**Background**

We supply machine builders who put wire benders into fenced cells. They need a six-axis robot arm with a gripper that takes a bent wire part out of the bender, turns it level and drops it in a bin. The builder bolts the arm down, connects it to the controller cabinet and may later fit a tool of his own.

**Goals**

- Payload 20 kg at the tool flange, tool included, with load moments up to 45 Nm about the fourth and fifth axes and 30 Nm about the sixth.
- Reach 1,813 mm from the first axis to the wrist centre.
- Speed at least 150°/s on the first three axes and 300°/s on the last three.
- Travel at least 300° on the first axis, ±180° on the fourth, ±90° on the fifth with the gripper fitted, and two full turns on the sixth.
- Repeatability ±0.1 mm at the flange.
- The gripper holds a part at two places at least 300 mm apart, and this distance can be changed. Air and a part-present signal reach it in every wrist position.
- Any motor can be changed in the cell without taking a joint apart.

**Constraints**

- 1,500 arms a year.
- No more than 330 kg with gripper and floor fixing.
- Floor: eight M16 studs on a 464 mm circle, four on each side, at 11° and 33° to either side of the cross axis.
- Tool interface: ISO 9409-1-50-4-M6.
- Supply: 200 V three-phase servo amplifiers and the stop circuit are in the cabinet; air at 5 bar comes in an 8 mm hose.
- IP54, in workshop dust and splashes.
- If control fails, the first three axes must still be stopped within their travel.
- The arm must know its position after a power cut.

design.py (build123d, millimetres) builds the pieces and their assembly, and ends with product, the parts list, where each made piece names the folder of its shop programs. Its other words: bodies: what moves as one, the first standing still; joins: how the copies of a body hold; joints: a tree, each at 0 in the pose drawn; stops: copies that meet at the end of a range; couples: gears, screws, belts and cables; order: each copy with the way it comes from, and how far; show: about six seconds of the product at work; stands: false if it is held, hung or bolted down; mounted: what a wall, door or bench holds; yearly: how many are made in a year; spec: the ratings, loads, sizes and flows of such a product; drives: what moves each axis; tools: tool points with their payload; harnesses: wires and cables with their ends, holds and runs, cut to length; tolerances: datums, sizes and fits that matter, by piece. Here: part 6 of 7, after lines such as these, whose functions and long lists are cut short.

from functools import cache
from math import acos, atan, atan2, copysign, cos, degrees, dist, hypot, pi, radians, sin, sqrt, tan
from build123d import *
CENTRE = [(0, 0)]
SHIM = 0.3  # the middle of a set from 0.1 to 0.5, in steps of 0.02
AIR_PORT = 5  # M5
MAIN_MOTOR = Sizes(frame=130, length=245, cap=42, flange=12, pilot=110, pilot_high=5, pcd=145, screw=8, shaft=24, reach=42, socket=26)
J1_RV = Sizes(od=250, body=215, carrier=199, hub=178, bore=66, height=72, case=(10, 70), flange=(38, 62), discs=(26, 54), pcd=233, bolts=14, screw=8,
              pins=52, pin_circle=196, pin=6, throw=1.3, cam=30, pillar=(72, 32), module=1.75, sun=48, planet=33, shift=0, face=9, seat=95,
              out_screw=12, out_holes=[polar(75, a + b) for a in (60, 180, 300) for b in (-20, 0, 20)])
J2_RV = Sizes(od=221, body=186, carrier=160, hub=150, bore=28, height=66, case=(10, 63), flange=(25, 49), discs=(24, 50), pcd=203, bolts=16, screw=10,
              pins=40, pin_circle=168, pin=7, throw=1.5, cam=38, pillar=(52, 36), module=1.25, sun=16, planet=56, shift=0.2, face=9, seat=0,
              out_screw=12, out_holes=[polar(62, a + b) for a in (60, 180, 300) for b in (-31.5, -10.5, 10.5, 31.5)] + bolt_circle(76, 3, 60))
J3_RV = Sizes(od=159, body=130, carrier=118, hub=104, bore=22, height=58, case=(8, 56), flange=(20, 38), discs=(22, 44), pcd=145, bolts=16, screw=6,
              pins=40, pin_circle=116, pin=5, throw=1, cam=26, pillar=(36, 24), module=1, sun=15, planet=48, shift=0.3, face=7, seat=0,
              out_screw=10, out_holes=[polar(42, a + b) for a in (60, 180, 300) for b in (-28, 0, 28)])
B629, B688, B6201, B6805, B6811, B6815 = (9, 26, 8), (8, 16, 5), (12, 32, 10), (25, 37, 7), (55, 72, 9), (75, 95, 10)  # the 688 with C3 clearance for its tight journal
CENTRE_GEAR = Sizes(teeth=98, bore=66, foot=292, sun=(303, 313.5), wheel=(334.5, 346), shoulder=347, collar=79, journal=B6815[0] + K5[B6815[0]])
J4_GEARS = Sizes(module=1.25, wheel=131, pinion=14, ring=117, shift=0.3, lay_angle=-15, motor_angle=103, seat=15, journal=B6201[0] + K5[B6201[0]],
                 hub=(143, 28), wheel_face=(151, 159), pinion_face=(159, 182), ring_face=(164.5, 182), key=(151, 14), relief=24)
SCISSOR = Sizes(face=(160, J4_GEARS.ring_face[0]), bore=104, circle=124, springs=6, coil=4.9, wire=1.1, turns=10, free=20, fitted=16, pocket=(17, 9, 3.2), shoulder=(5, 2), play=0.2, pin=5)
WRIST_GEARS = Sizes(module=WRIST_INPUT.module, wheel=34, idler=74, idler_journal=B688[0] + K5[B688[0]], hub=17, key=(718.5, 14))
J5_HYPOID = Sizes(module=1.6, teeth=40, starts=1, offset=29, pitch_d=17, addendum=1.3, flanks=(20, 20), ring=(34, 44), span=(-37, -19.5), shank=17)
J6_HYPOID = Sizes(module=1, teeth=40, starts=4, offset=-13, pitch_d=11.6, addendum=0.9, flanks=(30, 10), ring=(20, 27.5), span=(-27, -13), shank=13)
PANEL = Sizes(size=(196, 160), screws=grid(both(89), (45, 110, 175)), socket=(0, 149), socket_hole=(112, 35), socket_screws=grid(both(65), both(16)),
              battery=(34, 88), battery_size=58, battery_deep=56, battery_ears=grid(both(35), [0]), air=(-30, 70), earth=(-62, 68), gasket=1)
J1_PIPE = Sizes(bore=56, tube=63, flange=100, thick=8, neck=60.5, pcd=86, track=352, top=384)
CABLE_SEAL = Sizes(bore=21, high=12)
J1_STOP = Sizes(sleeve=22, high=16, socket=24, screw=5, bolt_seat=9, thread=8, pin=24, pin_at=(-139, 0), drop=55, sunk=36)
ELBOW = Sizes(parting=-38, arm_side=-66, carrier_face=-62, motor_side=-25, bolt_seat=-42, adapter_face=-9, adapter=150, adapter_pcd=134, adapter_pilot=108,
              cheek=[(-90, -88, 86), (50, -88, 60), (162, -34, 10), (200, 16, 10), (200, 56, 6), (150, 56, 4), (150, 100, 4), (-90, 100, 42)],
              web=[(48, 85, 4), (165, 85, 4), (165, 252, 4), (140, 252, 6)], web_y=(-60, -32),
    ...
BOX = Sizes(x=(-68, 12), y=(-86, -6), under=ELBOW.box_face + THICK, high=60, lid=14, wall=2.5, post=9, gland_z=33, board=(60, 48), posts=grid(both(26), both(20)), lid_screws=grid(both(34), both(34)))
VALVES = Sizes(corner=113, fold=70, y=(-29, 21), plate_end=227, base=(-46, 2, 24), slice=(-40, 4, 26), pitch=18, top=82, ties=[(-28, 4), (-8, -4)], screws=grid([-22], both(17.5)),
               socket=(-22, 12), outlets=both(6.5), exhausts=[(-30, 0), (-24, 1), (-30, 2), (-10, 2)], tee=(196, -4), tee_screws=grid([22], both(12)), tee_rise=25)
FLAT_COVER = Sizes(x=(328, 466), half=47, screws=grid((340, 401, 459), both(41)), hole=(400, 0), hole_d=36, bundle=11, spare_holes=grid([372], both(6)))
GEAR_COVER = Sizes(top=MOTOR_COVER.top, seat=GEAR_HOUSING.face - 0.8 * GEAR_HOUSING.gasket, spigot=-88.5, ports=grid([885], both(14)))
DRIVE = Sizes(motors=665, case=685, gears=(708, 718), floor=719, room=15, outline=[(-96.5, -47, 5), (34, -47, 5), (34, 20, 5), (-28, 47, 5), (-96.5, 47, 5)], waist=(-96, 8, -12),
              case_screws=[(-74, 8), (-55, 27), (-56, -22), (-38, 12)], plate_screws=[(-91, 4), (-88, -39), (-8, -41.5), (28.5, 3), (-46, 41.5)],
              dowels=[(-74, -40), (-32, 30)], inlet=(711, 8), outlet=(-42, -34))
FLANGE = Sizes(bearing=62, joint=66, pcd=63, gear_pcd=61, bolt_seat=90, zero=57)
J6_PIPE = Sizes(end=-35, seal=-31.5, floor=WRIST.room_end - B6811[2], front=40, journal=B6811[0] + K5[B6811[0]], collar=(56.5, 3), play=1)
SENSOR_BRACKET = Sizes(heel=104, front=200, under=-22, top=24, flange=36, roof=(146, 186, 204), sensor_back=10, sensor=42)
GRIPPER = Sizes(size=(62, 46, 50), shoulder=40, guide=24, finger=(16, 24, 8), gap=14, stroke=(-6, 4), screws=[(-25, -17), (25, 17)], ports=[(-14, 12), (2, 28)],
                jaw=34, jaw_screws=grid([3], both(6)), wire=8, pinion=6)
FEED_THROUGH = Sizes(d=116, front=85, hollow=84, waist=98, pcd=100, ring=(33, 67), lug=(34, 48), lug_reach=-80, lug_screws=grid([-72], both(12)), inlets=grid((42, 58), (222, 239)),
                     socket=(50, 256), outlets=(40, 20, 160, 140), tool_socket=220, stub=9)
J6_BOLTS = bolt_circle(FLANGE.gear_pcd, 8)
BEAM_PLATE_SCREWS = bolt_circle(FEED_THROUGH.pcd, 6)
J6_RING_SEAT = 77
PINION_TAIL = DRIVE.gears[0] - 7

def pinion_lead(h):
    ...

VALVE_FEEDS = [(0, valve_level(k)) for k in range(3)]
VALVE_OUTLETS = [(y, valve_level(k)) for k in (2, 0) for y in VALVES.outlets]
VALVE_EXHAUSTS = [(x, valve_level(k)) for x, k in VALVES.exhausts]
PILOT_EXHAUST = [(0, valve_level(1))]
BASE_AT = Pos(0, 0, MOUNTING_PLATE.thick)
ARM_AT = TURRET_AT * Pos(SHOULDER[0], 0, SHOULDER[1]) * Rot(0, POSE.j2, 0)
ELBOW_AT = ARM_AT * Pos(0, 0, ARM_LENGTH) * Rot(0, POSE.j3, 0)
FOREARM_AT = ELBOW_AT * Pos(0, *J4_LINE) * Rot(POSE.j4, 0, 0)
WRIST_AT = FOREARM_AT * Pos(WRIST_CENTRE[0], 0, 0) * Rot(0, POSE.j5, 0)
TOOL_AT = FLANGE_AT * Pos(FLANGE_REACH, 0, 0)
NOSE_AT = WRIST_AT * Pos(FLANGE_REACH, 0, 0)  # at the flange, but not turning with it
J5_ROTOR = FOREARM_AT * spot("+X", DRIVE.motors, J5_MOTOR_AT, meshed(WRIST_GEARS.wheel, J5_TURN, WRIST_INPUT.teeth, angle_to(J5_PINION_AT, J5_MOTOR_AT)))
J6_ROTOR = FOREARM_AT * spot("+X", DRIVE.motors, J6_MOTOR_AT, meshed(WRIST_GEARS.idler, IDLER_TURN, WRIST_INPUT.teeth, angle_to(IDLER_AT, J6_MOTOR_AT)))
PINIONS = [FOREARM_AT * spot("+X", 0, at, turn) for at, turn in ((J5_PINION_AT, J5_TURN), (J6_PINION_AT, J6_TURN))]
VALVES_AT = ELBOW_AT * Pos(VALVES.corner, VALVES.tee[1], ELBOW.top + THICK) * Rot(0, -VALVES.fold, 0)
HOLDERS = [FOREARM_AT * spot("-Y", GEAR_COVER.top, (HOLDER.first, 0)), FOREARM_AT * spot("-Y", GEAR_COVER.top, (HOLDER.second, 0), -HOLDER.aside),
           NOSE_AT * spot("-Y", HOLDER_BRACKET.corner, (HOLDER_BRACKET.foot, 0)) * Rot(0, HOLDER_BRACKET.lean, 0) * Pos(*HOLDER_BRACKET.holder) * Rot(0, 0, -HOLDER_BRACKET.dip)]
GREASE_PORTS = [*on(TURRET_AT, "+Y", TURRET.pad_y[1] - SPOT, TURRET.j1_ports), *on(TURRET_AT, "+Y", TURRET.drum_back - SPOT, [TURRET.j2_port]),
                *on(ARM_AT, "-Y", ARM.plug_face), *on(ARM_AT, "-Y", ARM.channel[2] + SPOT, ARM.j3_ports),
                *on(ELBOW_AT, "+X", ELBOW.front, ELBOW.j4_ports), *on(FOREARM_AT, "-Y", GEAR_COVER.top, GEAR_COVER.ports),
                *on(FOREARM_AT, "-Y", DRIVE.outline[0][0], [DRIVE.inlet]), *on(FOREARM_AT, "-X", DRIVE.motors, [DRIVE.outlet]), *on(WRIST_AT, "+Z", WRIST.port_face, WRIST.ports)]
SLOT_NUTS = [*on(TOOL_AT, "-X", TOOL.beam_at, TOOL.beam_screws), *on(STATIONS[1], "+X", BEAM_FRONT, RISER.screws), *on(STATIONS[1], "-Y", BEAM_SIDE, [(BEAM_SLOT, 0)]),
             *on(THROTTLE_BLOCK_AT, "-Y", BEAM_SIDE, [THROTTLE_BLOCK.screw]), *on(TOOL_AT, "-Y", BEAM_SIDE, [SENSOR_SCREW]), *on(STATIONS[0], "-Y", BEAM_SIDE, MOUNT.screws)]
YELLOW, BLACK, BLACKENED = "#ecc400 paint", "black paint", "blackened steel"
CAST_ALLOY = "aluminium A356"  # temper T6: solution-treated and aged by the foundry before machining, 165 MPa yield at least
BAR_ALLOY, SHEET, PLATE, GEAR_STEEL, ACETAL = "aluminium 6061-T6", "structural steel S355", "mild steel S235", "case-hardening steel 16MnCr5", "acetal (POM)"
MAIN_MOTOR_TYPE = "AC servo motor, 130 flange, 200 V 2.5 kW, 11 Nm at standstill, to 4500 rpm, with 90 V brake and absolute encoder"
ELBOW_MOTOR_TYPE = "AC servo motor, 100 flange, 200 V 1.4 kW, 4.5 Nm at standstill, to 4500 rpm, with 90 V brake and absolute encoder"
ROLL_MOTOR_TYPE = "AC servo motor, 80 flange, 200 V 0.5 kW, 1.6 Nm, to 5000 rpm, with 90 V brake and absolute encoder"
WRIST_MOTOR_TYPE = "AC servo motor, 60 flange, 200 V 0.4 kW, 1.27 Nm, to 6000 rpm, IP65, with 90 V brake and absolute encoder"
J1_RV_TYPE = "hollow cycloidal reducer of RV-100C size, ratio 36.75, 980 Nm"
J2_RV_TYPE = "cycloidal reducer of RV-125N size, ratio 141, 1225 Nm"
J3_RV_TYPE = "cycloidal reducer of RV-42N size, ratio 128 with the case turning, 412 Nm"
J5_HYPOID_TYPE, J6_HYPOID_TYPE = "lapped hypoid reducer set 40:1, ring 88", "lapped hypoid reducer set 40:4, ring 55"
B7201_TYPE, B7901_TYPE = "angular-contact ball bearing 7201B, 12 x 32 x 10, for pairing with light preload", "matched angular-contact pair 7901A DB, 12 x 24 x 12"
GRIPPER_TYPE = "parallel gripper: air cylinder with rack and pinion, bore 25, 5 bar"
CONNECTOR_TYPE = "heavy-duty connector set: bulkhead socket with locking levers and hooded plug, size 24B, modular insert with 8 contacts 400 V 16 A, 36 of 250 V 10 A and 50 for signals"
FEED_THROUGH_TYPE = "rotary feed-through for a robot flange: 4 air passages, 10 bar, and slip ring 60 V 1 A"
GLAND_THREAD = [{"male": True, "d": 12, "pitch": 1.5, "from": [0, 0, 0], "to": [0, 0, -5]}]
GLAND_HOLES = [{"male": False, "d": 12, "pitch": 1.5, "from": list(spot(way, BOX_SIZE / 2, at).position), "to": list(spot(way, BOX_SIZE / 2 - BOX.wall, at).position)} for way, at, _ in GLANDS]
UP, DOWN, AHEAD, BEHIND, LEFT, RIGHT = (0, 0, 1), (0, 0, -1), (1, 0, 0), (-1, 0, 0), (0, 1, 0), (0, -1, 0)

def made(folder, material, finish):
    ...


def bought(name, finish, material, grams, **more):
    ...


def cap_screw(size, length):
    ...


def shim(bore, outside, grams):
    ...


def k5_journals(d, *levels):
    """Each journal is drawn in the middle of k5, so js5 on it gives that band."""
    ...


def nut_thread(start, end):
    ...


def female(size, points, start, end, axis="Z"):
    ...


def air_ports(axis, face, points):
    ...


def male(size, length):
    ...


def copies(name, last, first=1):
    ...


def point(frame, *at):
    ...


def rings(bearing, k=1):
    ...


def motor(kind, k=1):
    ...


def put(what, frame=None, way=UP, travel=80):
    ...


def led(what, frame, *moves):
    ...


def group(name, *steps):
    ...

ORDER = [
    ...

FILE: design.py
    group("wrist housing", put("Wrist housing-1"), put("Core plug-1", WRIST_AT, UP), put(["J5 seal sleeve-1", "Bevel bearing shim-1", *copies("Hypoid ring dowel", 2)], WRIST_AT, RIGHT), put("Bore seal-3", WRIST_AT, AHEAD, 120),
          put(rings("Bearing 6811"), WRIST_AT, AHEAD, 120), put(rings("Bearing 7901"), WRIST_AT, RIGHT), led("Bevel pinion-1", WRIST_AT, (0, 58, 0), (120, 0, 0))),
    # the 6811 cannot pass the bevel pinion, so it is shrunk on: the housing, warmed to 90 C, comes down over the standing shaft without force, and the ring's weight keeps it on the collar
    group("wrist", put("@J6 shaft"), put("@wrist housing", WRIST_AT, BEHIND, 120),
          put("J6 bearing cap-1", WRIST_AT, AHEAD), put(copies("Bearing cap screw", 4), WRIST_AT, AHEAD), put("J6 seal-1", WRIST_AT, AHEAD)),
    *[group(f"{axis} pinion", put(f"{axis} hypoid pinion-1"), put(rings("Bearing 7201", 2 * k - 1), FOREARM_AT, BEHIND, 120), put([f"Pinion spacer-{k}", f"Bearing spacer-{k}"], FOREARM_AT, BEHIND, 120),
            put(rings("Bearing 7201", 2 * k), FOREARM_AT, BEHIND), put(f"Key 4-{k}", PINIONS[k - 1], AHEAD)) for k, axis in enumerate(("J5", "J6"), 1)],
    *[group(f"{axis} motor", put(motor("Wrist", k)), put(f"Wrist pinion-{k}", rotor), put(f"Set screw-{k + 2}", rotor, BEHIND)) for k, (axis, rotor) in enumerate((("J5", J5_ROTOR), ("J6", J6_ROTOR)), 1)],
    group("gear case", put("Wrist gear case-1"), put(["Gear case dowel-1", "Gear case diamond pin-1"], FOREARM_AT, AHEAD),
          put(["Gear case dowel-2", "Gear case diamond pin-2"], FOREARM_AT, BEHIND)),
    group("idler", put("J6 idler-1"), put(rings("Bearing 688"), FOREARM_AT, AHEAD), put(rings("Bearing 688", 2), FOREARM_AT, BEHIND)),
    group("motor plate", put("Wrist motor plate-1"), put(copies("Input seal", 3, 2), FOREARM_AT, BEHIND)),
    group("wrist unit", put("Wrist gear housing-1"), put("Bore seal-2", FOREARM_AT, LEFT), put(rings("J5 bearing"), FOREARM_AT, RIGHT), put("J5 clamp ring-1", FOREARM_AT, RIGHT),
          put(copies("J5 ring screw", 6), FOREARM_AT, RIGHT), put("@wrist", FOREARM_AT, LEFT), put(["J5 ring shim-1", "Bevel bearing shim-2", "J6 ring shim-1"], FOREARM_AT, RIGHT),
          put("J5 hypoid ring-1", FOREARM_AT, RIGHT), put(copies("Hypoid ring screw", 8), FOREARM_AT, RIGHT),
          put("J6 hypoid ring-1", FOREARM_AT, RIGHT), put("Shaft nut-3", FOREARM_AT, RIGHT),
          # each pinion is screwed into its ring's teeth
          *[{**put(f"@{axis} pinion", FOREARM_AT, BEHIND, 150), "lead": pinion_lead(h), "at": point(pinion, 0, 0, 0)} for axis, h, pinion in zip(("J5", "J6"), (J5_HYPOID, J6_HYPOID), PINIONS)],
          put(copies("Pinion shim", 2), FOREARM_AT, BEHIND), put("@gear case", FOREARM_AT, BEHIND), put(copies("Gear case screw", 4), FOREARM_AT, BEHIND),
          put(copies("Wrist wheel", 2), FOREARM_AT, BEHIND), put(copies("Shaft nut", 2), FOREARM_AT, BEHIND), put("@idler", FOREARM_AT, BEHIND),
          put("@motor plate", FOREARM_AT, BEHIND), put(copies("Motor plate screw", 5), FOREARM_AT, BEHIND),
          put("@J5 motor", FOREARM_AT, BEHIND), put("@J6 motor", FOREARM_AT, BEHIND, 200), put(copies("Wrist motor screw", 8), FOREARM_AT, BEHIND, 150)),
    put("@wrist unit", FOREARM_AT, RIGHT, 160), put(copies("Gear housing bolt", 4), FOREARM_AT, RIGHT, 100),
    group("gear cover", put("Gear cover-1"), put(rings("Bearing 629"), FOREARM_AT, LEFT)),
    put("Gear cover gasket-1", FOREARM_AT, RIGHT), put("@gear cover", FOREARM_AT, RIGHT), put(copies("Gear cover screw", 8), FOREARM_AT, RIGHT),
    # each gear room is filled with grease and plugged
    *[put(f"Grease plug-{k}", port) for k, port in enumerate(GREASE_PORTS, 1)],
    group("connector plate", put("Connector plate-1"), put(["Panel socket-1", "Plug hood-1", "Battery case-1", "Air inlet-1"], BASE_AT, BEHIND),
          put([*copies("Socket screw", 4), *copies("Ear screw", 2), "Earth screw-1"], BASE_AT, BEHIND), put(["Thin nut-1", "Earth nut-1"], BASE_AT, AHEAD),
          # the first nut locks the earth stud for good; the second takes the harness's lug before the plate is shut
          put("Earth washer-1", BASE_AT, AHEAD), put("Earth nut-2", BASE_AT, AHEAD), put("Connector gasket-1", BASE_AT, AHEAD)),
    put("Elbow cable bracket-1", ELBOW_AT, RIGHT), put(copies("Bracket screw", 6, 5), ELBOW_AT, RIGHT),
    group("valves", put("Valve bracket-1"), put(copies("Clinch nut", 2), VALVES_AT, DOWN, 160), put(copies("Clinch nut", 4, 3), ELBOW_AT, DOWN, 100),
          put("Valve block-1", VALVES_AT), put(copies("Valve screw", 2), VALVES_AT), put("Valve stack-1", VALVES_AT), put(copies("Valve tie screw", 2), VALVES_AT, UP, 80),
          put(copies("Silencer", 4), VALVES_AT, RIGHT), put(["Silencer-5", *copies("Hose fitting", 4)], VALVES_AT, BEHIND), put(copies("Feed fitting", 3), VALVES_AT, AHEAD),
          put("Air distributor-1", ELBOW_AT, UP), put(copies("Ear screw", 4, 3), ELBOW_AT, UP)),
    put("@valves", ELBOW_AT, UP, 120), put(copies("Bracket screw", 8, 7), ELBOW_AT, UP),
    group("junction box", put("Junction box-1"), put("Large gland-1", ELBOW_AT, AHEAD), put(copies("Small gland", 2), ELBOW_AT, LEFT)),
    put("Box plate-1", ELBOW_AT, RIGHT, 180), put("@junction box", ELBOW_AT, UP, 120), put(copies("Box screw", 2), ELBOW_AT, UP), put("Terminal board-1", ELBOW_AT, UP), put(copies("Board screw", 4), ELBOW_AT, UP),
    put("Arm earth screw-1", ARM_AT, RIGHT), put("Arm cable cover-1", ARM_AT, RIGHT), put(copies("Arm cover screw", 4), ARM_AT, RIGHT),
    put("@connector plate", BASE_AT, BEHIND), put(copies("Connector plate screw", 6), BASE_AT, BEHIND), put("Earth washer-2", BASE_AT, BEHIND), put("Site earth screw-1", BASE_AT, BEHIND),
    put(copies("Cell", 4), BASE_AT, BEHIND), put("Battery lid-1", BASE_AT, BEHIND), put("Battery lid screw-1", BASE_AT, BEHIND),
    # covers
    put("Connector cover-1", ELBOW_AT, LEFT, 200), put(copies("Connector cover screw", 3), ELBOW_AT, LEFT),
    put("Motor cover-1", FOREARM_AT, RIGHT), put(copies("Motor cover screw", 10), FOREARM_AT, RIGHT),
    group("flat cover", put("Flat cover-1"), put("Grommet-1", FOREARM_AT, RIGHT), put("Holder stand-1", FOREARM_AT, RIGHT), put(copies("Stand screw", 2), FOREARM_AT, LEFT)),
    put("@flat cover", FOREARM_AT, RIGHT), put(copies("Flat cover screw", 6), FOREARM_AT, RIGHT),
    group("torque arm", put("Holder bracket-1"), put("End conduit holder-1", HOLDERS[2]), put(copies("Holder bolt", 6, 5), HOLDERS[2]), put(copies("Holder nut", 2), HOLDERS[2], DOWN, 12),
          put("Torque arm spacer-1", NOSE_AT, AHEAD), put(copies("Stand screw", 4, 3), NOSE_AT, BEHIND)),
    put(["Flange dowel-1", "Torque pin-1"], TOOL_AT, AHEAD), put("@torque arm", TOOL_AT, AHEAD),
    put("Tool adapter-1", TOOL_AT, AHEAD), put([*copies("Tool adapter screw", 7), "Dowel-3"], TOOL_AT, AHEAD),
    put(["Feed-through rotor-1", "Feed-through ring-1"], TOOL_AT, AHEAD), put([*copies("Feed-through screw", 4), *copies("Lug screw", 2)], TOOL_AT, AHEAD),
    put("Beam plate-1", TOOL_AT, AHEAD), put(copies("Beam plate screw", 6), TOOL_AT, AHEAD),
    group("beam", put("Beam-1"), *[put(slid, TOOL_AT, UP, 560) for slid in copies("Slot nut", len(SLOT_NUTS))], put(["Gripper mount-1", "Riser block-1", "Throttle block-1", "Sensor bracket-1"], TOOL_AT, RIGHT, 100),
          put([*copies("Mount screw", 2), "Mount screw-5", "Sensor bracket screw-1"], TOOL_AT, RIGHT), put(copies("Mount screw", 4, 3), TOOL_AT, AHEAD),
          put("Clamp angle-1", TOOL_AT, RIGHT), put(copies("Clamp angle screw", 2), TOOL_AT, BEHIND), put("Clamp angle bolt-1", TOOL_AT, RIGHT),
          put(copies("Throttle", 4, 3), TOOL_AT, RIGHT), put(["Gripper plate-1", *copies("Hose fitting", 6, 5)], TOOL_AT, AHEAD),
          group("sensor", put("Part sensor-1"), put("Thin nut-3", TOOL_AT, AHEAD)), put("@sensor", TOOL_AT, AHEAD), led("Thin nut-2", TOOL_AT, (-30, 0, 0), (0, 80, 0)),
          put(["Upper gripper-1", "Gripper pinion-1", *copies("Gripper finger", 2)], TOOL_AT, AHEAD), put(["Lower gripper-1", "Gripper pinion-2", *copies("Gripper finger", 4, 3)], TOOL_AT, AHEAD),
          put([*copies("Upper gripper screw", 2), *copies("Gripper screw", 2)], TOOL_AT, AHEAD), put([*copies("Throttle", 2), *copies("Hose fitting", 8, 7)], TOOL_AT, UP, 40),
          put(copies("Jaw", 4), TOOL_AT, AHEAD), put(copies("Jaw screw", 8), TOOL_AT, AHEAD)),
    put("@beam", TOOL_AT, AHEAD), put(copies("Beam screw", 2), TOOL_AT, BEHIND, 40),
    put("Conduit holder-1", HOLDERS[0]), put(copies("Holder bolt", 2), HOLDERS[0]), put("Middle conduit holder-1", HOLDERS[1]), put(copies("Holder bolt", 4, 3), HOLDERS[1]),
    put("Junction box lid-1", ELBOW_AT, UP), put(copies("Lid screw", 4), ELBOW_AT, UP),
]

PRESS_FITS = [
    ("J1 pipe seal-1", "Turret-1"), ("J2 input seal-1", "Turret-1"), ("J3 input seal-1", "Motor adapter-1"), ("Input seal-1", "Elbow casing-1"), ("J4 seal-1", "J4 clamp ring-1"),
    ("Bore seal-1", "Elbow casing-1"), ("Bore seal-2", "Wrist gear housing-1"), ("Bore seal-3", "Wrist housing-1"), ("J6 seal-1", "J6 bearing cap-1"),
    *[(seal, "Wrist motor plate-1") for seal in copies("Input seal", 3, 2)], ("J5 seal sleeve-1", "Wrist housing-1"),
    ("J1 pipe-1", "Pipe flange-1"), ("J4 pipe-1", "J4 ring gear-1"), ("J6 pipe-1", "Bevel wheel-1"), ("J1 liner-1", "J1 pipe-1"), ("Cable seal-1", "J1 pipe-1"), ("J4 liner-1", "J4 pipe-1"),
    # The tight rings of the ball bearings; the others slide into place against a shoulder, or are clamped.
    ("Bearing 6815 inner-1", "Centre gear-1"), ("J1 pilot bearing inner-1", "Centre gear-1"), ("Bearing 6811 inner-1", "J6 pipe-1"),
    *[(ring, "J4 layshaft-1") for ring in copies("Bearing 6201 inner", 2)], *[(ring, "J6 idler-1") for ring in copies("Bearing 688 inner", 2)],
    ("Bearing 629 outer-1", "Gear cover-1"), ("Bearing 6805 outer-1", "Forearm-1"),
    *[(f"Bearing 7201 inner-{k}", f"{axis} hypoid pinion-1") for k, axis in enumerate(("J5", "J5", "J6", "J6"), 1)],
    ("J4 wheel-1", "J4 layshaft-1"),  # a key carries its torque
    ("J1 stop pin-1", "Turret-1"), ("J3 stop pin-1", "Elbow casing-1"), ("J3 buffer-1", "J3 stop pin-1"), *[(pin, "Lower arm-1") for pin in copies("J3 end pin", 2)],
    *[(pin, "Mounting plate-1") for pin in ("Base dowel-1", "Base diamond pin-1")], *[(pin, "Wrist gear case-1") for pin in copies("Gear case dowel", 2) + copies("Gear case diamond pin", 2)],
    ("Dowel-1", "Elbow casing-1"), ("Diamond pin-1", "Elbow casing-1"), ("Dowel-2", "Forearm-1"), ("Diamond pin-2", "Forearm-1"), ("Dowel-3", "Tool adapter-1"), ("Flange dowel-1", "Flange-1"),
    ("Torque pin-1", "J6 bearing cap-1"), ("Core plug-1", "Wrist housing-1"), *[(pin, "Wrist housing-1") for pin in copies("Hypoid ring dowel", 2)], *[(clinched, "Valve bracket-1") for clinched in copies("Clinch nut", 4)],
]

product = {
    "name": "Six-axis machine tending robot arm",
    "yearly": 1500,
    "pieces": {
        "Mounting plate": made("mounting_plate", PLATE, "#dcd8d0 paint"),
        "Base": made("base", "cast iron", "#3b3c3a paint"),
        "Anchor bolt": cap_screw(16, 45),
        "Base dowel": {"bought": "ISO2338 10x30"},
        "Base diamond pin": bought("diamond locating pin 10 x 30, hardened", "steel", "steel", 16),
        "O-ring 90": {"bought": "ORING 90x2", "material": "rubber NBR"},
        "O-ring 68": {"bought": "ORING 68x2", "material": "rubber NBR"},
        "J1 reducer case": bought(J1_RV_TYPE, "blackened steel", "steel", 4950),
        "J1 reducer bearing": bought(J1_RV_TYPE, "steel", "steel", 480),
        "J1 reducer seal": bought(J1_RV_TYPE, "black rubber", "rubber NBR", 25),
        "J1 reducer carrier": bought(J1_RV_TYPE, "blackened steel", "steel", 7700, threads=female(J1_RV.out_screw, J1_RV.out_holes, 0, J1_RV.discs[0] - 1)),
        "J1 reducer crank": bought(J1_RV_TYPE, "steel", "steel", 375),
        "J1 reducer disc A": bought(J1_RV_TYPE, "steel", "steel", 2080),
        "J1 reducer disc B": bought(J1_RV_TYPE, "steel", "steel", 2080),
        "J1 carrier bolt": cap_screw(12, 45),
        "Pipe flange": made("pipe_flange", "structural steel S355", BLACKENED),
        "J1 pipe": made("j1_pipe", "steel C45", BLACKENED),
        "J1 liner": made("j1_liner", ACETAL, "black plastic"),
        "Cable seal": bought(f"split cable seal {CABLE_SEAL.bore} x {J1_PIPE.bore} x {CABLE_SEAL.high}", "black rubber", "rubber NBR", 30),
        "Roof plug": {"bought": "ISO4026 M10x10", "finish": BLACKENED},
        "J1 drain plug": {"bought": "ISO4026 M16x16", "finish": BLACKENED},
        "Pipe screw": cap_screw(5, 20),
        "Base cable bracket": made("base_cable_bracket", SHEET, "zinc steel"),
        "Stop sleeve": made("stop_sleeve", "alloy steel 42CrMo4", BLACKENED),
        "Stop bolt": cap_screw(J1_STOP.screw, 40),
        "J1 stop pin": made("j1_stop_pin", "steel C45", BLACKENED),
        "Connector gasket": made("connector_gasket", "rubber NBR", "black rubber"),
        "Connector plate": made("connector_plate", PLATE, "#3b3c3a paint"),
        "Connector plate screw": cap_screw(6, 14),
        "Panel socket": bought(CONNECTOR_TYPE, "grey paint", "aluminium", 290),
        "Plug hood": bought(CONNECTOR_TYPE, "grey paint", "aluminium", 380),
        "Socket screw": cap_screw(4, 8),
        "Battery case": bought("battery case for 4 C cells in series, 6 V, with 0.5 A resettable fuse", "black plastic", "ABS", 60, threads=female(4, CENTRE, PANEL.battery_deep - 3, PANEL.battery_deep - 13)),
        "Ear screw": cap_screw(4, 10),
        "Cell": bought("alkaline cell LR14, 1.5 V", "nickel", "steel", 66),
        "Battery lid": bought("battery case lid with contacts", "black plastic", "ABS", 12),
        "Battery lid screw": cap_screw(4, 12),
        "Air inlet": bought("bulkhead push-in fitting, 8 mm tube to 6", "nickel", "brass", 28, threads=[{"male": True, "d": 12, "pitch": 1, "from": [0, 0, 0], "to": [0, 0, -16]}]),
        "Thin nut": {"bought": "ISO4035 M12x1"},
        "Earth washer": {"bought": "ISO7089 M6"},
        "Earth screw": cap_screw(6, 20),
        "Site earth screw": cap_screw(6, 12),
        "Earth nut": {"bought": "ISO4032 M6"},
        "Turret": made("turret", "cast iron", YELLOW),
        "J1 case bolt": cap_screw(8, 40),
        "J1 pipe seal": bought("radial shaft seal 62 x 80 x 8", "black rubber", "rubber NBR", 22),
        "Centre gear": made("centre_gear", GEAR_STEEL, "steel"),
        "J1 pilot bearing outer": bought(J1_RV_TYPE, "steel", "steel", 105),
        "J1 pilot bearing inner": bought(J1_RV_TYPE, "steel", "steel", 45),
        "Bearing 6815 outer": bought("thin ball bearing 6815, 75 x 95 x 10", "steel", "steel", 105),
        "Bearing 6815 inner": bought("thin ball bearing 6815, 75 x 95 x 10", "steel", "steel", 45),
        "Main motor housing": bought(MAIN_MOTOR_TYPE, "black paint", "aluminium", 2730),
        "Main motor winding": bought(MAIN_MOTOR_TYPE, "copper", "copper", 3465),
        "Main motor brake": bought(MAIN_MOTOR_TYPE, "zinc steel", "steel", 1680),
        "Main motor bearing": bought(MAIN_MOTOR_TYPE, "steel", "steel", 74),
        "Main motor encoder": bought(MAIN_MOTOR_TYPE, "green plastic", "FR4", 23),
        "Main motor cap": bought(MAIN_MOTOR_TYPE, "#d8232f plastic", "PA6", 252),
        "Main motor rotor": bought(MAIN_MOTOR_TYPE, "steel", "steel", 2205, threads=female(6, CENTRE, MAIN_MOTOR.reach, MAIN_MOTOR.reach - 22)),
        "J1 input gear": made("j1_input_gear", GEAR_STEEL, "steel"),
        "J1 gear screw": cap_screw(6, 30),
        "O-ring 116": {"bought": "ORING 116x2", "material": "rubber NBR"},
        "Main motor screw": cap_screw(8, 25),
        "J2 reducer case": bought(J2_RV_TYPE, "blackened steel", "steel", 3800),
        "J2 reducer bearing": bought(J2_RV_TYPE, "steel", "steel", 400),
        "J2 reducer seal": bought(J2_RV_TYPE, "black rubber", "rubber NBR", 19),
        "J2 reducer carrier": bought(J2_RV_TYPE, "blackened steel", "steel", 5600, threads=female(J2_RV.out_screw, J2_RV.out_holes, 0, J2_RV.discs[0] - 1)),
        "J2 reducer crank": bought(J2_RV_TYPE, "steel", "steel", 550),
        "J2 reducer disc A": bought(J2_RV_TYPE, "steel", "steel", 1220),
        "J2 reducer disc B": bought(J2_RV_TYPE, "steel", "steel", 1220),
        "J2 case bolt": cap_screw(10, 40),
        "J2 input seal": bought("radial shaft seal 40 x 55 x 8", "black rubber", "rubber NBR", 13),
        "J2 input gear": made("j2_input_gear", GEAR_STEEL, "steel"),
        "J2 gear screw": cap_screw(6, 45),
        "Cable guard": made("cable_guard", SHEET, YELLOW),
        "Bracket screw": cap_screw(6, 12),
        "Turret cable bracket": made("turret_cable_bracket", SHEET, YELLOW),
        "Blanking screw": cap_screw(8, 12),
        "Drain plug": bought("screw plug M10 with seal washer", "blackened steel", "steel", 12, threads=male(10, 10)),
        "Eyebolt": bought("eyebolt DIN 580 M10", "blackened steel", "steel", 110, threads=male(10, 16)),
        "Lower arm": made("lower_arm", CAST_ALLOY, YELLOW),
        "O-ring 50": {"bought": "ORING 50x2", "material": "rubber NBR"},
        "J2 carrier washer": bought("hardened washer ISO 7092 300 HV, 13 x 20 x 2", BLACKENED, "steel", 2.8),
        "J2 carrier bolt": cap_screw(12, 45),
        "J2 stop pin": made("j2_stop_pin", "steel C45", BLACKENED),
        "J2 buffer": bought("polyurethane buffer tube 40 x 60 x 21, 95 Shore A", "black rubber", "TPU", 40),
        "J2 stop bolt": cap_screw(10, 50),
        "J3 end pin": {"bought": "ISO2338 20x40"},
        "Arm earth screw": cap_screw(5, 8),
        "Arm cable cover": made("arm_cable_cover", SHEET, YELLOW),
        "Arm cover screw": cap_screw(8, 16),
        "J3 reducer case": bought(J3_RV_TYPE, "blackened steel", "steel", 1780),
        "J3 reducer bearing": bought(J3_RV_TYPE, "steel", "steel", 200),
        "J3 reducer seal": bought(J3_RV_TYPE, "black rubber", "rubber NBR", 9),
        "J3 reducer carrier": bought(J3_RV_TYPE, "blackened steel", "steel", 2430, threads=female(J3_RV.out_screw, J3_RV.out_holes, 0, J3_RV.discs[0] - 1)),
        "J3 reducer crank": bought(J3_RV_TYPE, "steel", "steel", 210),
        "J3 reducer disc A": bought(J3_RV_TYPE, "steel", "steel", 485),
        "J3 reducer disc B": bought(J3_RV_TYPE, "steel", "steel", 485),
        "J3 case bolt": cap_screw(6, 30),
        "Elbow casing": made("elbow_casing", CAST_ALLOY, YELLOW),
        "J3 carrier washer": bought("hardened washer ISO 7092 300 HV, 10.5 x 18 x 1.6", BLACKENED, "steel", 2.1),
        "J3 carrier bolt": cap_screw(10, 40),
        "Motor adapter": made("motor_adapter", BAR_ALLOY, "aluminium"),
        "J3 input seal": bought("radial shaft seal 32 x 45 x 7", "black rubber", "rubber NBR", 9),
        "Adapter screw": cap_screw(6, 20),
        "Elbow motor housing": bought(ELBOW_MOTOR_TYPE, "black paint", "aluminium", 1456),
        "Elbow motor winding": bought(ELBOW_MOTOR_TYPE, "copper", "copper", 1848),
        "Elbow motor brake": bought(ELBOW_MOTOR_TYPE, "zinc steel", "steel", 896),
        "Elbow motor bearing": bought(ELBOW_MOTOR_TYPE, "steel", "steel", 39),
        "Elbow motor encoder": bought(ELBOW_MOTOR_TYPE, "green plastic", "FR4", 13),
        "Elbow motor cap": bought(ELBOW_MOTOR_TYPE, "#d8232f plastic", "PA6", 134),
        "Elbow motor rotor": bought(ELBOW_MOTOR_TYPE, "steel", "steel", 1176),
        "J3 input gear": made("j3_input_gear", GEAR_STEEL, "steel"),
        "Set screw": {"bought": "ISO4026 M5x5"},
        "J3 stop pin": {"bought": "ISO2338 20x60", "finish": BLACKENED},
        "J3 buffer": bought("polyurethane buffer tube 19.5 x 30 x 32, 95 Shore A, a stretch fit", "black rubber", "TPU", 15),
        "Roll motor housing": bought(ROLL_MOTOR_TYPE, "black paint", "aluminium", 780),
        "Roll motor winding": bought(ROLL_MOTOR_TYPE, "copper", "copper", 990),
        "Roll motor brake": bought(ROLL_MOTOR_TYPE, "zinc steel", "steel", 480),
        "Roll motor bearing": bought(ROLL_MOTOR_TYPE, "steel", "steel", 21),
        "Roll motor encoder": bought(ROLL_MOTOR_TYPE, "green plastic", "FR4", 8),
        "Roll motor cap": bought(ROLL_MOTOR_TYPE, "#d8232f plastic", "PA6", 72),
        "Roll motor rotor": bought(ROLL_MOTOR_TYPE, "steel", "steel", 630),
        "J4 input gear": made("j4_input_gear", GEAR_STEEL, "steel"),
        "Input seal": bought("radial shaft seal 25 x 35 x 7", "black rubber", "rubber NBR", 6),
        "Roll motor screw": cap_screw(5, 20),
        "J4 layshaft": made("j4_layshaft", GEAR_STEEL, "steel"),
        "Key 5": bought("parallel key DIN 6885 A 5 x 5 x 14", "steel", "steel", 2.5),
        "Key 4": bought("parallel key DIN 6885 A 4 x 4 x 14", "steel", "steel", 2),
        "J4 wheel": made("j4_wheel", GEAR_STEEL, "steel"),
        "Bearing 6201 outer": {"bought": "BEARING 6201"},
        "Bearing 6201 inner": {"bought": "BEARING 6201"},
        "Bore seal": bought("radial shaft seal 55 x 63 x 5", "black rubber", "rubber NBR", 7),
        "J4 bearing plate": made("j4_bearing_plate", CAST_ALLOY, YELLOW),
        "Dowel": {"bought": "ISO2338 6x16"},
        "Diamond pin": bought("diamond locating pin 6 x 16, hardened", "steel", "steel", 3),
        "Elbow eyebolt": bought("eyebolt DIN 580 M12", BLACKENED, "steel", 180, threads=male(12, 20)),
        "J4 plate bolt": cap_screw(6, 45),
        "J4 bearing outer": bought("crossed-roller bearing RB10016, 100 x 140 x 16", "steel", "steel", 415),
        "J4 bearing inner": bought("crossed-roller bearing RB10016, 100 x 140 x 16", "steel", "steel", 415),
        "J4 clamp ring": made("j4_clamp_ring", "steel C45", BLACKENED),
        "J4 seal": bought("radial shaft seal 110 x 125 x 7", "black rubber", "rubber NBR", 30),
        "J4 ring screw": cap_screw(4, 16),
        "Elbow cable bracket": made("elbow_cable_bracket", SHEET, YELLOW),
        "Connector cover": made("connector_cover", SHEET, YELLOW),
        "Connector cover screw": cap_screw(5, 8),
        "Valve bracket": made("valve_bracket", SHEET, BLACK),
        "Clinch nut": {"bought": "CLINCH M4"},
        "Valve block": bought("foot plate of the valve stack, with the M8 socket of its two 24 V 1 W solenoids", "black anodised", "aluminium", 120, threads=female(3, VALVES.ties, VALVES.base[2], VALVES.base[2] - 10)),
        "Valve tie screw": bought("tie screw M3 x 65 of the valve stack", BLACKENED, "steel", 4, threads=male(3, 65)),
        "Valve stack": bought("valve stack with two 5/2 valves and a pilot air plate, 7 bar", "aluminium", "aluminium", 170,
                              threads=air_ports("X", VALVES.slice[1], VALVE_FEEDS) + air_ports("X", VALVES.slice[0], VALVE_OUTLETS + PILOT_EXHAUST)
                              + air_ports("Y", -VALVES.slice[2] / 2, VALVE_EXHAUSTS)),
        "Feed fitting": bought("straight push-in fitting M5, for 6 mm tube", "nickel", "brass", 7, threads=male(AIR_PORT, 4)),
        "Hose fitting": bought("straight push-in fitting M5, for 4 mm tube", "nickel", "brass", 5, threads=male(AIR_PORT, 4)),
        "Silencer": bought("sintered exhaust silencer M5", "brass", "brass", 9, threads=male(AIR_PORT, 5)),
        "Valve screw": cap_screw(4, 30),
        "Air distributor": bought("push-in air distributor, 6 to 3 x 6", "#1f66c1 plastic", "PBT", 30),
        "Box plate": made("box_plate", SHEET, BLACK),
        "Junction box": bought("enclosure 80 x 80 x 60, IP65", "#9aa0a8 paint", "aluminium", 190, threads=female(4, BOX.lid_screws, BOX.high - BOX.lid, BOX.high - BOX.lid - 10) + female(3, BOX.posts, BOX.wall + BOX.post, BOX.wall) + GLAND_HOLES),
        "Box screw": cap_screw(6, 16),
        "Terminal board": made("terminal_board", "FR4", "green"),
        "Board screw": cap_screw(3, 8),
        "Large gland": bought("cable gland M12 for 5 mm cable", "dark grey plastic", "PA6", 6, threads=GLAND_THREAD),
        "Small gland": bought("cable gland M12 for 4 mm cable", "dark grey plastic", "PA6", 6, threads=GLAND_THREAD),
        "Junction box lid": bought("lid of enclosure 80 x 80, with seal", "#9aa0a8 paint", "aluminium", 80),
        "Lid screw": cap_screw(4, 16),
        "Forearm": made("forearm", CAST_ALLOY, YELLOW),
        "J4 hub": made("j4_hub", "alloy steel 42CrMo4", BLACKENED),
        "J4 ring gear": made("j4_ring_gear", GEAR_STEEL, "steel"),
        "J4 scissor gear": made("j4_scissor_gear", GEAR_STEEL, "steel"),
        "Scissor spring": bought(f"compression spring, wire {SCISSOR.wire}, 6 across, free length {SCISSOR.free}, 12.7 N/mm", "steel", "spring steel", 1.2),
        "Scissor screw": bought("low-head shoulder screw M4, shoulder 5 x 2", BLACKENED, "steel", 1.7, threads=male(4, 5)),
        "J4 pipe": made("j4_pipe", "steel C45", BLACKENED),
        "J4 liner": made("j4_liner", ACETAL, "black plastic"),
        "Forearm bolt": cap_screw(8, 65),
        "Wrist gear housing": made("wrist_gear_housing", CAST_ALLOY, YELLOW),
        "Gear housing bolt": cap_screw(6, 80),
        "J5 bearing outer": bought("crossed-roller bearing RA5008, 50 x 66 x 8", "steel", "steel", 40),
        "J5 bearing inner": bought("crossed-roller bearing RA5008, 50 x 66 x 8", "steel", "steel", 40),
        "J5 clamp ring": made("j5_clamp_ring", "steel C45", BLACKENED),
        "J5 ring screw": {"bought": "ISO10642 M3x10"},
        "Bearing 6805 outer": {"bought": "BEARING 6805"},  # 2RS, sealed and greased for life, as it lies outside the gear rooms
        "Bearing 6805 inner": {"bought": "BEARING 6805"},
        "J5 hypoid pinion": bought(J5_HYPOID_TYPE, "steel", "steel", 145, threads=nut_thread(PINION_TAIL, DRIVE.gears[0] + 1)),
        "J6 hypoid pinion": bought(J6_HYPOID_TYPE, "steel", "steel", 130, threads=nut_thread(PINION_TAIL, DRIVE.gears[0] + 1)),
        "Bearing 7201 outer": bought(B7201_TYPE, "steel", "steel", 26),
        "Bearing 7201 inner": bought(B7201_TYPE, "steel", "steel", 11),
        "Pinion spacer": made("pinion_spacer", "free-cutting steel 11SMnPb30", "steel"),
        "Bearing spacer": made("bearing_spacer", "free-cutting steel 11SMnPb30", "steel"),
        "Pinion shim": shim(26, 32, 0.6),

        "Wrist wheel": made("wrist_wheel", GEAR_STEEL, "steel"),
        "Shaft nut": {"bought": "ISO4035 M10x0.75"},
        "Wrist gear case": made("wrist_gear_case", BAR_ALLOY, "aluminium"),
        "Gear case dowel": {"bought": "ISO2338 4x10"},
        "Gear case diamond pin": bought("diamond locating pin 4 x 10, hardened", "steel", "steel", 1),
        "Gear case screw": cap_screw(5, 16),
        "J6 idler": made("j6_idler", GEAR_STEEL, "steel"),
        "Bearing 688 outer": {"bought": "BEARING 688"},
        "Bearing 688 inner": {"bought": "BEARING 688"},
        "Wrist motor plate": made("wrist_motor_plate", BAR_ALLOY, "aluminium"),
        "Motor plate screw": cap_screw(4, 25),
        "Wrist pinion": made("wrist_pinion", GEAR_STEEL, "steel"),
        "Wrist motor housing": bought(WRIST_MOTOR_TYPE, "black paint", "aluminium", 410),
        "Wrist motor winding": bought(WRIST_MOTOR_TYPE, "copper", "copper", 520),
        "Wrist motor brake": bought(WRIST_MOTOR_TYPE, "zinc steel", "steel", 250),
        "Wrist motor bearing": bought(WRIST_MOTOR_TYPE, "steel", "steel", 21),
        "Wrist motor encoder": bought(WRIST_MOTOR_TYPE, "green plastic", "FR4", 5),
        "Wrist motor cap": bought(WRIST_MOTOR_TYPE, "#d8232f plastic", "PA6", 31),
        "Wrist motor rotor": bought(WRIST_MOTOR_TYPE, "steel", "steel", 380),
        "Wrist motor screw": cap_screw(4, 16),
        "Gear cover gasket": made("gear_cover_gasket", "rubber NBR", "black rubber"),
        "Gear cover": made("gear_cover", BAR_ALLOY, YELLOW),
        "Gear cover screw": cap_screw(4, 12),
        "Grease plug": {"bought": "ISO4026 M8x8", "finish": BLACKENED},
        "Motor cover": made("motor_cover", CAST_ALLOY, YELLOW),
        "Motor cover screw": cap_screw(4, 16),
        "Flat cover": made("flat_cover", SHEET, YELLOW),
        "Flat cover screw": cap_screw(4, 12),
        "Grommet": bought(f"grommet {FLAT_COVER.bundle} x {FLAT_COVER.hole_d} x 3", "black rubber", "rubber EPDM", 15),
        "Holder stand": made("holder_stand", BAR_ALLOY, "black anodised"),
        "Stand screw": cap_screw(5, 12),
        "Conduit holder": bought("split swivel holder for corrugated conduit of 25 bore", "black plastic", "PA6", 50),
        "Middle conduit holder": bought("split swivel holder with reducer, for corrugated conduit of 25 and 20 bore", "black plastic", "PA6", 53),
        "End conduit holder": bought("split swivel holder for corrugated conduit of 20 bore", "black plastic", "PA6", 56),
        "Holder bolt": cap_screw(5, 50),
        "Wrist housing": made("wrist_housing", CAST_ALLOY, YELLOW),
        "Core plug": bought("sealing cap DIN 443, 24", "zinc steel", "steel", 6),
        "J5 seal sleeve": made("j5_seal_sleeve", "bearing steel 100Cr6", "steel"),
        "J5 hypoid ring": bought(J5_HYPOID_TYPE, "steel", "steel", 210),
        "J5 ring shim": shim(50, 55, 1),
        "Hypoid ring dowel": {"bought": "ISO2338 4x10"},
        "Hypoid ring screw": cap_screw(4, 12),
        "Bevel pinion": bought("ground bevel pinion with splined shaft, module 1.5, 18 teeth", "steel", "steel", 70, threads=nut_thread(J6_RING_SEAT - 1, -GEAR_COVER.spigot)),
        "Bearing 7901 outer": bought(B7901_TYPE, "steel", "steel", 15),
        "Bearing 7901 inner": bought(B7901_TYPE, "steel", "steel", 7),
        "Bevel bearing shim": shim(20, 24, 0.3),
        "J6 ring shim": shim(12, 16, 0.2),
        "J6 hypoid ring": bought(J6_HYPOID_TYPE, "steel", "steel", 98),
        "Bearing 629 outer": {"bought": "BEARING 629"},
        "Bearing 629 inner": {"bought": "BEARING 629"},
        "Bearing 6811 outer": bought("thin ball bearing 6811, 55 x 72 x 9", "steel", "steel", 58),
        "Bearing 6811 inner": bought("thin ball bearing 6811, 55 x 72 x 9", "steel", "steel", 25),
        "J6 bearing outer": bought("crossed-roller bearing RA7008, 70 x 86 x 8", "steel", "steel", 50),
        "J6 bearing inner": bought("crossed-roller bearing RA7008, 70 x 86 x 8", "steel", "steel", 50),
        "J6 bearing cap": made("j6_bearing_cap", "aluminium 7075-T6", "black anodised aluminium"),
        "J6 seal": bought("radial shaft seal 75 x 85 x 7", "black rubber", "rubber NBR", 14),
        "Bearing cap screw": cap_screw(6, 25),
        "Bevel wheel": bought("ground bevel gear with hollow hub, module 1.5, 50 teeth", "steel", "steel", 700, threads=female(4, J6_BOLTS, FLANGE.joint - SHIM, FLANGE.joint - 13)),
        "Bevel wheel shim": shim(70, 75, 1.3),
        "J6 pipe": made("j6_pipe", "steel C45", BLACKENED),
        "Flange": made("flange", "alloy steel 42CrMo4", BLACKENED),
        "Flange bolt": cap_screw(4, 35),
        "Tool adapter": made("tool_adapter", BAR_ALLOY, "aluminium"),
        "Flange dowel": {"bought": "ISO2338 5x12"},
        "Tool adapter screw": cap_screw(5, 25),
        "Feed-through rotor": bought(FEED_THROUGH_TYPE, "#b5a566 anodised aluminium", "aluminium", 900, threads=female(6, BEAM_PLATE_SCREWS, FEED_THROUGH.front, FEED_THROUGH.front - 14, "X")),
        "Feed-through ring": bought(FEED_THROUGH_TYPE, "#b5a566 anodised aluminium", "aluminium", 450),
        "Feed-through screw": cap_screw(6, 25),
        "Beam plate": made("beam_plate", BAR_ALLOY, "aluminium"),
        "Beam plate screw": cap_screw(6, 20),
        "Beam": made("beam", "aluminium 6063-T6", "aluminium"),
        "Slot nut": bought("T-slot nut, slot 8, M8", "zinc steel", "steel", 13, threads=female(8, CENTRE, -1, -11)),
        "Beam screw": cap_screw(8, 25),
        "Gripper mount": made("gripper_mount", BAR_ALLOY, "aluminium"),
        "Riser block": made("riser_block", BAR_ALLOY, "#a4a6a3 anodised aluminium"),
        "Gripper plate": made("gripper_plate", BAR_ALLOY, "aluminium"),
        "Mount screw": {"bought": "ISO4762 M8x20", "finish": "zinc steel"},
        "Clamp angle": made("clamp_angle", BAR_ALLOY, "aluminium"),
        "Clamp angle bolt": {"bought": "ISO4762 M8x16", "finish": "zinc steel"},
        "Clamp angle screw": cap_screw(5, 16),
        "Throttle block": made("throttle_block", BAR_ALLOY, "aluminium"),
        "Throttle": bought("one-way flow control valve M5, with push-in elbow for 4 mm tube", "nickel", "brass", 14, threads=male(AIR_PORT, 4)),
        "Upper gripper": bought(GRIPPER_TYPE, "aluminium", "aluminium", 380, threads=air_ports("Y", GRIPPER.size[1] / 2, GRIPPER.ports)),
        "Lower gripper": bought(GRIPPER_TYPE, "dark grey paint", "aluminium", 380, threads=air_ports("Y", GRIPPER.size[1] / 2, GRIPPER.ports)),
        "Upper gripper screw": cap_screw(5, 50),
        "Gripper screw": cap_screw(5, 60),
        "Gripper finger": bought(GRIPPER_TYPE, "steel", "steel", 35, threads=female(4, GRIPPER.jaw_screws, GRIPPER.finger[2], 0.6)),
        "Gripper pinion": bought(GRIPPER_TYPE, "steel", "steel", 1.5),
        "Jaw": made("jaw", "alloy steel 42CrMo4", "zinc steel"),
        "Jaw screw": cap_screw(4, 16),
        "Sensor bracket": made("sensor_bracket", SHEET, "zinc steel"),
        "Sensor bracket screw": cap_screw(8, 12),
        "Part sensor": bought("inductive sensor M12, PNP, 24 V, M8 socket", "nickel", "brass", 30, threads=[{"male": True, "d": 12, "pitch": 1, "from": [0, 0, -4], "to": [0, 0, SENSOR_BRACKET.sensor]}]),
        "Torque pin": {"bought": "ISO2338 5x12"},
        "Torque arm spacer": made("torque_arm_spacer", BAR_ALLOY, "black anodised"),
        "Lug screw": cap_screw(5, 25),
        "Holder bracket": made("holder_bracket", SHEET, BLACK),
        "Holder nut": {"bought": "ISO4032 M5"},
    },
    "bodies": {
        "base": ["Mounting plate-1", "Base-1", *copies("Anchor bolt", 4), "Base dowel-1", "Base diamond pin-1", "O-ring 90-1", "O-ring 68-1", "J1 reducer carrier-1", *copies("J1 carrier bolt", 9), "Pipe flange-1", "J1 pipe-1",
            *copies("Pipe screw", 5), "Base cable bracket-1", "Stop sleeve-1", "Stop bolt-1", "Connector plate-1", *copies("Connector plate screw", 6), "Panel socket-1",
            "Plug hood-1", *copies("Socket screw", 4), "Battery case-1", "Ear screw-1", "Ear screw-2", *copies("Cell", 4), "Battery lid-1", "Battery lid screw-1", "Air inlet-1",
            "Thin nut-1", *copies("Earth washer", 2), "Earth screw-1", *copies("Earth nut", 2), "Site earth screw-1", "J1 pilot bearing outer-1", "J1 liner-1", "Cable seal-1",
            *copies("Roof plug", 4), "J1 drain plug-1", "Connector gasket-1"],
        "turret": ["J1 reducer case-1", "J1 reducer bearing-1", "J1 reducer bearing-2", "J1 reducer seal-1", "J1 stop pin-1", "Turret-1", *copies("J1 case bolt", 14),
            "J1 pipe seal-1", "Bearing 6815 outer-1", "Main motor housing-1", "Main motor housing-2", "Main motor winding-1", "Main motor winding-2", "Main motor brake-1",
            "Main motor brake-2", *copies("Main motor bearing", 4), "Main motor encoder-1", "Main motor encoder-2", "Main motor cap-1", "Main motor cap-2", "O-ring 116-1",
            "O-ring 116-2", *copies("Main motor screw", 8), "J2 reducer case-1", "J2 reducer bearing-1", "J2 reducer bearing-2", "J2 reducer seal-1", *copies("J2 case bolt", 16),
            "J2 input seal-1", "Cable guard-1", *copies("Bracket screw", 4), "Turret cable bracket-1", "Blanking screw-1", "Blanking screw-2", "Drain plug-1", "Eyebolt-1",
            *copies("Grease plug", 3)],
        "J1 crank 1": ["J1 reducer crank-1"],
        "J1 crank 2": ["J1 reducer crank-2"],
        "J1 crank 3": ["J1 reducer crank-3"],
        "J1 disc A": ["J1 reducer disc A-1"],
        "J1 disc B": ["J1 reducer disc B-1"],
        "J1 centre gear": ["Centre gear-1", "J1 pilot bearing inner-1", "Bearing 6815 inner-1"],
        "J1 rotor": ["Main motor rotor-1", "J1 input gear-1", "J1 gear screw-1"],
        "lower arm": ["J2 reducer carrier-1", "Lower arm-1", "O-ring 50-1", *copies("J2 carrier bolt", 15), "Blanking screw-3", "Blanking screw-4", "J2 buffer-1", "Arm earth screw-1",
            "Arm cable cover-1", *copies("Arm cover screw", 4), "J3 reducer case-1", "J3 reducer bearing-1", "J3 reducer bearing-2", "J3 reducer seal-1", *copies("J3 case bolt", 16),
            *copies("Grease plug", 6, 4), *copies("J2 carrier washer", 15), "J2 stop pin-1", "J2 stop bolt-1", *copies("J3 end pin", 2)],
        "J2 crank 1": ["J2 reducer crank-1"],
        "J2 crank 2": ["J2 reducer crank-2"],
        "J2 crank 3": ["J2 reducer crank-3"],
        "J2 disc A": ["J2 reducer disc A-1"],
        "J2 disc B": ["J2 reducer disc B-1"],
        "J2 rotor": ["Main motor rotor-2", "J2 input gear-1", "J2 gear screw-1"],
        "elbow": ["Elbow eyebolt-1", "J3 reducer carrier-1", "Elbow casing-1", "O-ring 50-2", *copies("J3 carrier bolt", 9), "Motor adapter-1", "J3 input seal-1", *copies("Adapter screw", 4),
            "Elbow motor housing-1", "Elbow motor winding-1", "Elbow motor brake-1", "Elbow motor bearing-1", "Elbow motor bearing-2", "Elbow motor encoder-1", "Elbow motor cap-1",
            *copies("Main motor screw", 12, 9), "J3 stop pin-1", "J3 buffer-1", "Roll motor housing-1", "Roll motor winding-1", "Roll motor brake-1", "Roll motor bearing-1",
            "Roll motor bearing-2", "Roll motor encoder-1", "Roll motor cap-1", "Input seal-1", *copies("Roll motor screw", 4), *copies("Bearing 6201 outer", 2),
            "Bore seal-1", "J4 bearing plate-1", "Dowel-1", "Diamond pin-1", *copies("J4 plate bolt", 10), "J4 bearing outer-1", "J4 clamp ring-1", "J4 seal-1",
            *copies("J4 ring screw", 12), "Elbow cable bracket-1", *copies("Bracket screw", 8, 5), "Connector cover-1", *copies("Connector cover screw", 3), "Valve bracket-1",
            *copies("Clinch nut", 4), "Valve block-1", "Valve screw-1", "Valve screw-2", "Air distributor-1", "Ear screw-3", "Ear screw-4", "Box plate-1", "Junction box-1",
            "Box screw-1", "Box screw-2", "Terminal board-1", *copies("Board screw", 4), "Large gland-1", "Small gland-1", "Small gland-2", "Junction box lid-1",
            *copies("Lid screw", 4), "Grease plug-7", "Grease plug-8", *copies("J3 carrier washer", 9), "Drain plug-2", "Valve stack-1", *copies("Silencer", 5),
            *copies("Valve tie screw", 2), *copies("Feed fitting", 3), *copies("Hose fitting", 4)],
        "J3 crank 1": ["J3 reducer crank-1"],
        "J3 crank 2": ["J3 reducer crank-2"],
        "J3 crank 3": ["J3 reducer crank-3"],
        "J3 disc A": ["J3 reducer disc A-1"],
        "J3 disc B": ["J3 reducer disc B-1"],
        "J3 rotor": ["Elbow motor rotor-1", "J3 input gear-1", "Set screw-1"],
        "J4 rotor": ["Set screw-2", "Roll motor rotor-1", "J4 input gear-1"],
        "J4 layshaft": ["J4 layshaft-1", "Key 5-1", "J4 wheel-1", *copies("Bearing 6201 inner", 2)],
        "forearm": ["J4 bearing inner-1", "Forearm-1", "J4 hub-1", "J4 ring gear-1", "J4 scissor gear-1", *copies("Scissor spring", SCISSOR.springs), *copies("Scissor screw", 3), "J4 pipe-1", "J4 liner-1",
            *copies("Forearm bolt", 8), "Wrist gear housing-1", "Dowel-2", "Diamond pin-2", *copies("Gear housing bolt", 4), "J5 bearing outer-1", "Bore seal-2", "J5 clamp ring-1",
            *copies("J5 ring screw", 6), "Bearing 6805 outer-1", *copies("Bearing 7201 outer", 4), *copies("Bearing spacer", 2), *copies("Pinion shim", 2), "Wrist gear case-1",
            *copies("Gear case dowel", 2), *copies("Gear case diamond pin", 2), *copies("Gear case screw", 4),
            *copies("Bearing 688 outer", 2), "Wrist motor plate-1", *copies("Motor plate screw", 5), *copies("Input seal", 3, 2),
            "Wrist motor housing-1", "Wrist motor housing-2", "Wrist motor winding-1", "Wrist motor winding-2", "Wrist motor brake-1", "Wrist motor brake-2",
            *copies("Wrist motor bearing", 4), "Wrist motor encoder-1", "Wrist motor encoder-2", "Wrist motor cap-1", "Wrist motor cap-2", *copies("Wrist motor screw", 8),
            "Gear cover gasket-1", "Gear cover-1", *copies("Gear cover screw", 8), *copies("Grease plug", 12, 9), "Motor cover-1",
            *copies("Motor cover screw", 10), "Flat cover-1", *copies("Flat cover screw", 6), "Grommet-1", "Holder stand-1", "Stand screw-1", "Stand screw-2", "Conduit holder-1",
            "Middle conduit holder-1", *copies("Holder bolt", 4), "Bearing 629 outer-1"],
        "wrist": ["J5 bearing inner-1", "Bearing 6805 inner-1", "Wrist housing-1", "J5 seal sleeve-1", "J5 hypoid ring-1", "J5 ring shim-1", *copies("Hypoid ring dowel", 2),
            *copies("Hypoid ring screw", 8), "Bearing 7901 outer-1", *copies("Bevel bearing shim", 2), "Bore seal-3", "J6 bearing outer-1", "J6 bearing cap-1", "J6 seal-1",
            *copies("Bearing cap screw", 4), "Torque pin-1", *copies("Grease plug", 14, 13), "Bearing 6811 outer-1", "Core plug-1"],
        "J5 pinion": ["J5 hypoid pinion-1", *copies("Bearing 7201 inner", 2), "Pinion spacer-1", "Key 4-1", "Wrist wheel-1", "Shaft nut-1"],
        "J6 pinion": ["J6 hypoid pinion-1", *copies("Bearing 7201 inner", 4, 3), "Pinion spacer-2", "Key 4-2", "Wrist wheel-2", "Shaft nut-2"],
        "J6 idler": ["J6 idler-1", *copies("Bearing 688 inner", 2)],
        "J5 rotor": ["Wrist motor rotor-1", "Wrist pinion-1", "Set screw-3"],
        "J6 rotor": ["Wrist motor rotor-2", "Wrist pinion-2", "Set screw-4"],
        "feed-through": ["End conduit holder-1", "Feed-through ring-1", "Holder bracket-1", "Torque arm spacer-1", *copies("Stand screw", 4, 3), *copies("Lug screw", 2), *copies("Holder bolt", 6, 5),
                         *copies("Holder nut", 2)],
        "J6 bevel shaft": ["Bevel pinion-1", "Bearing 7901 inner-1", "J6 ring shim-1", "J6 hypoid ring-1", "Shaft nut-3", "Bearing 629 inner-1"],
        "tool": ["J6 bearing inner-1", "Bearing 6811 inner-1", "Bevel wheel-1", "Bevel wheel shim-1", "J6 pipe-1", "Flange-1", *copies("Flange bolt", 8), "Tool adapter-1", "Flange dowel-1", *copies("Tool adapter screw", 7),
            "Feed-through rotor-1", "Dowel-3", *copies("Feed-through screw", 4), "Beam plate-1", *copies("Beam plate screw", 6), "Beam-1", *copies("Slot nut", len(SLOT_NUTS)),
            *copies("Beam screw", 2), "Gripper mount-1", "Riser block-1", "Gripper plate-1", *copies("Mount screw", 5), "Clamp angle-1", "Clamp angle bolt-1", *copies("Clamp angle screw", 2),
            "Throttle block-1", *copies("Throttle", 4), *copies("Hose fitting", 8, 5), "Upper gripper-1", "Lower gripper-1", *copies("Upper gripper screw", 2), *copies("Gripper screw", 2), "Sensor bracket-1",
            "Sensor bracket screw-1", "Part sensor-1", "Thin nut-2", "Thin nut-3"],
        "finger 1": ["Gripper finger-1", "Jaw-1", "Jaw screw-1", "Jaw screw-2"],
        "finger 2": ["Gripper finger-2", "Jaw-2", "Jaw screw-3", "Jaw screw-4"],
        "finger 3": ["Gripper finger-3", "Jaw-3", "Jaw screw-5", "Jaw screw-6"],
        "finger 4": ["Gripper finger-4", "Jaw-4", "Jaw screw-7", "Jaw screw-8"],
        "upper pinion": ["Gripper pinion-1"],
        "lower pinion": ["Gripper pinion-2"],
    },
    "joins": [[a, b, "press"] for a, b in PRESS_FITS],
    "tolerances": {
        "Centre gear": k5_journals(CENTRE_GEAR.journal, CENTRE_GEAR.foot + B6815[2] / 2, CENTRE_GEAR.shoulder + B6815[2] / 2),
        "J4 layshaft": k5_journals(J4_GEARS.journal, ELBOW.floor - B6201[2] / 2, ELBOW.joint + B6201[2] / 2),
        "J6 idler": k5_journals(WRIST_GEARS.idler_journal, DRIVE.case - B688[2] / 2, DRIVE.floor + B688[2] / 2),
        "J6 pipe": k5_journals(J6_PIPE.journal, J6_PIPE.floor + B6811[2] / 2),
    },
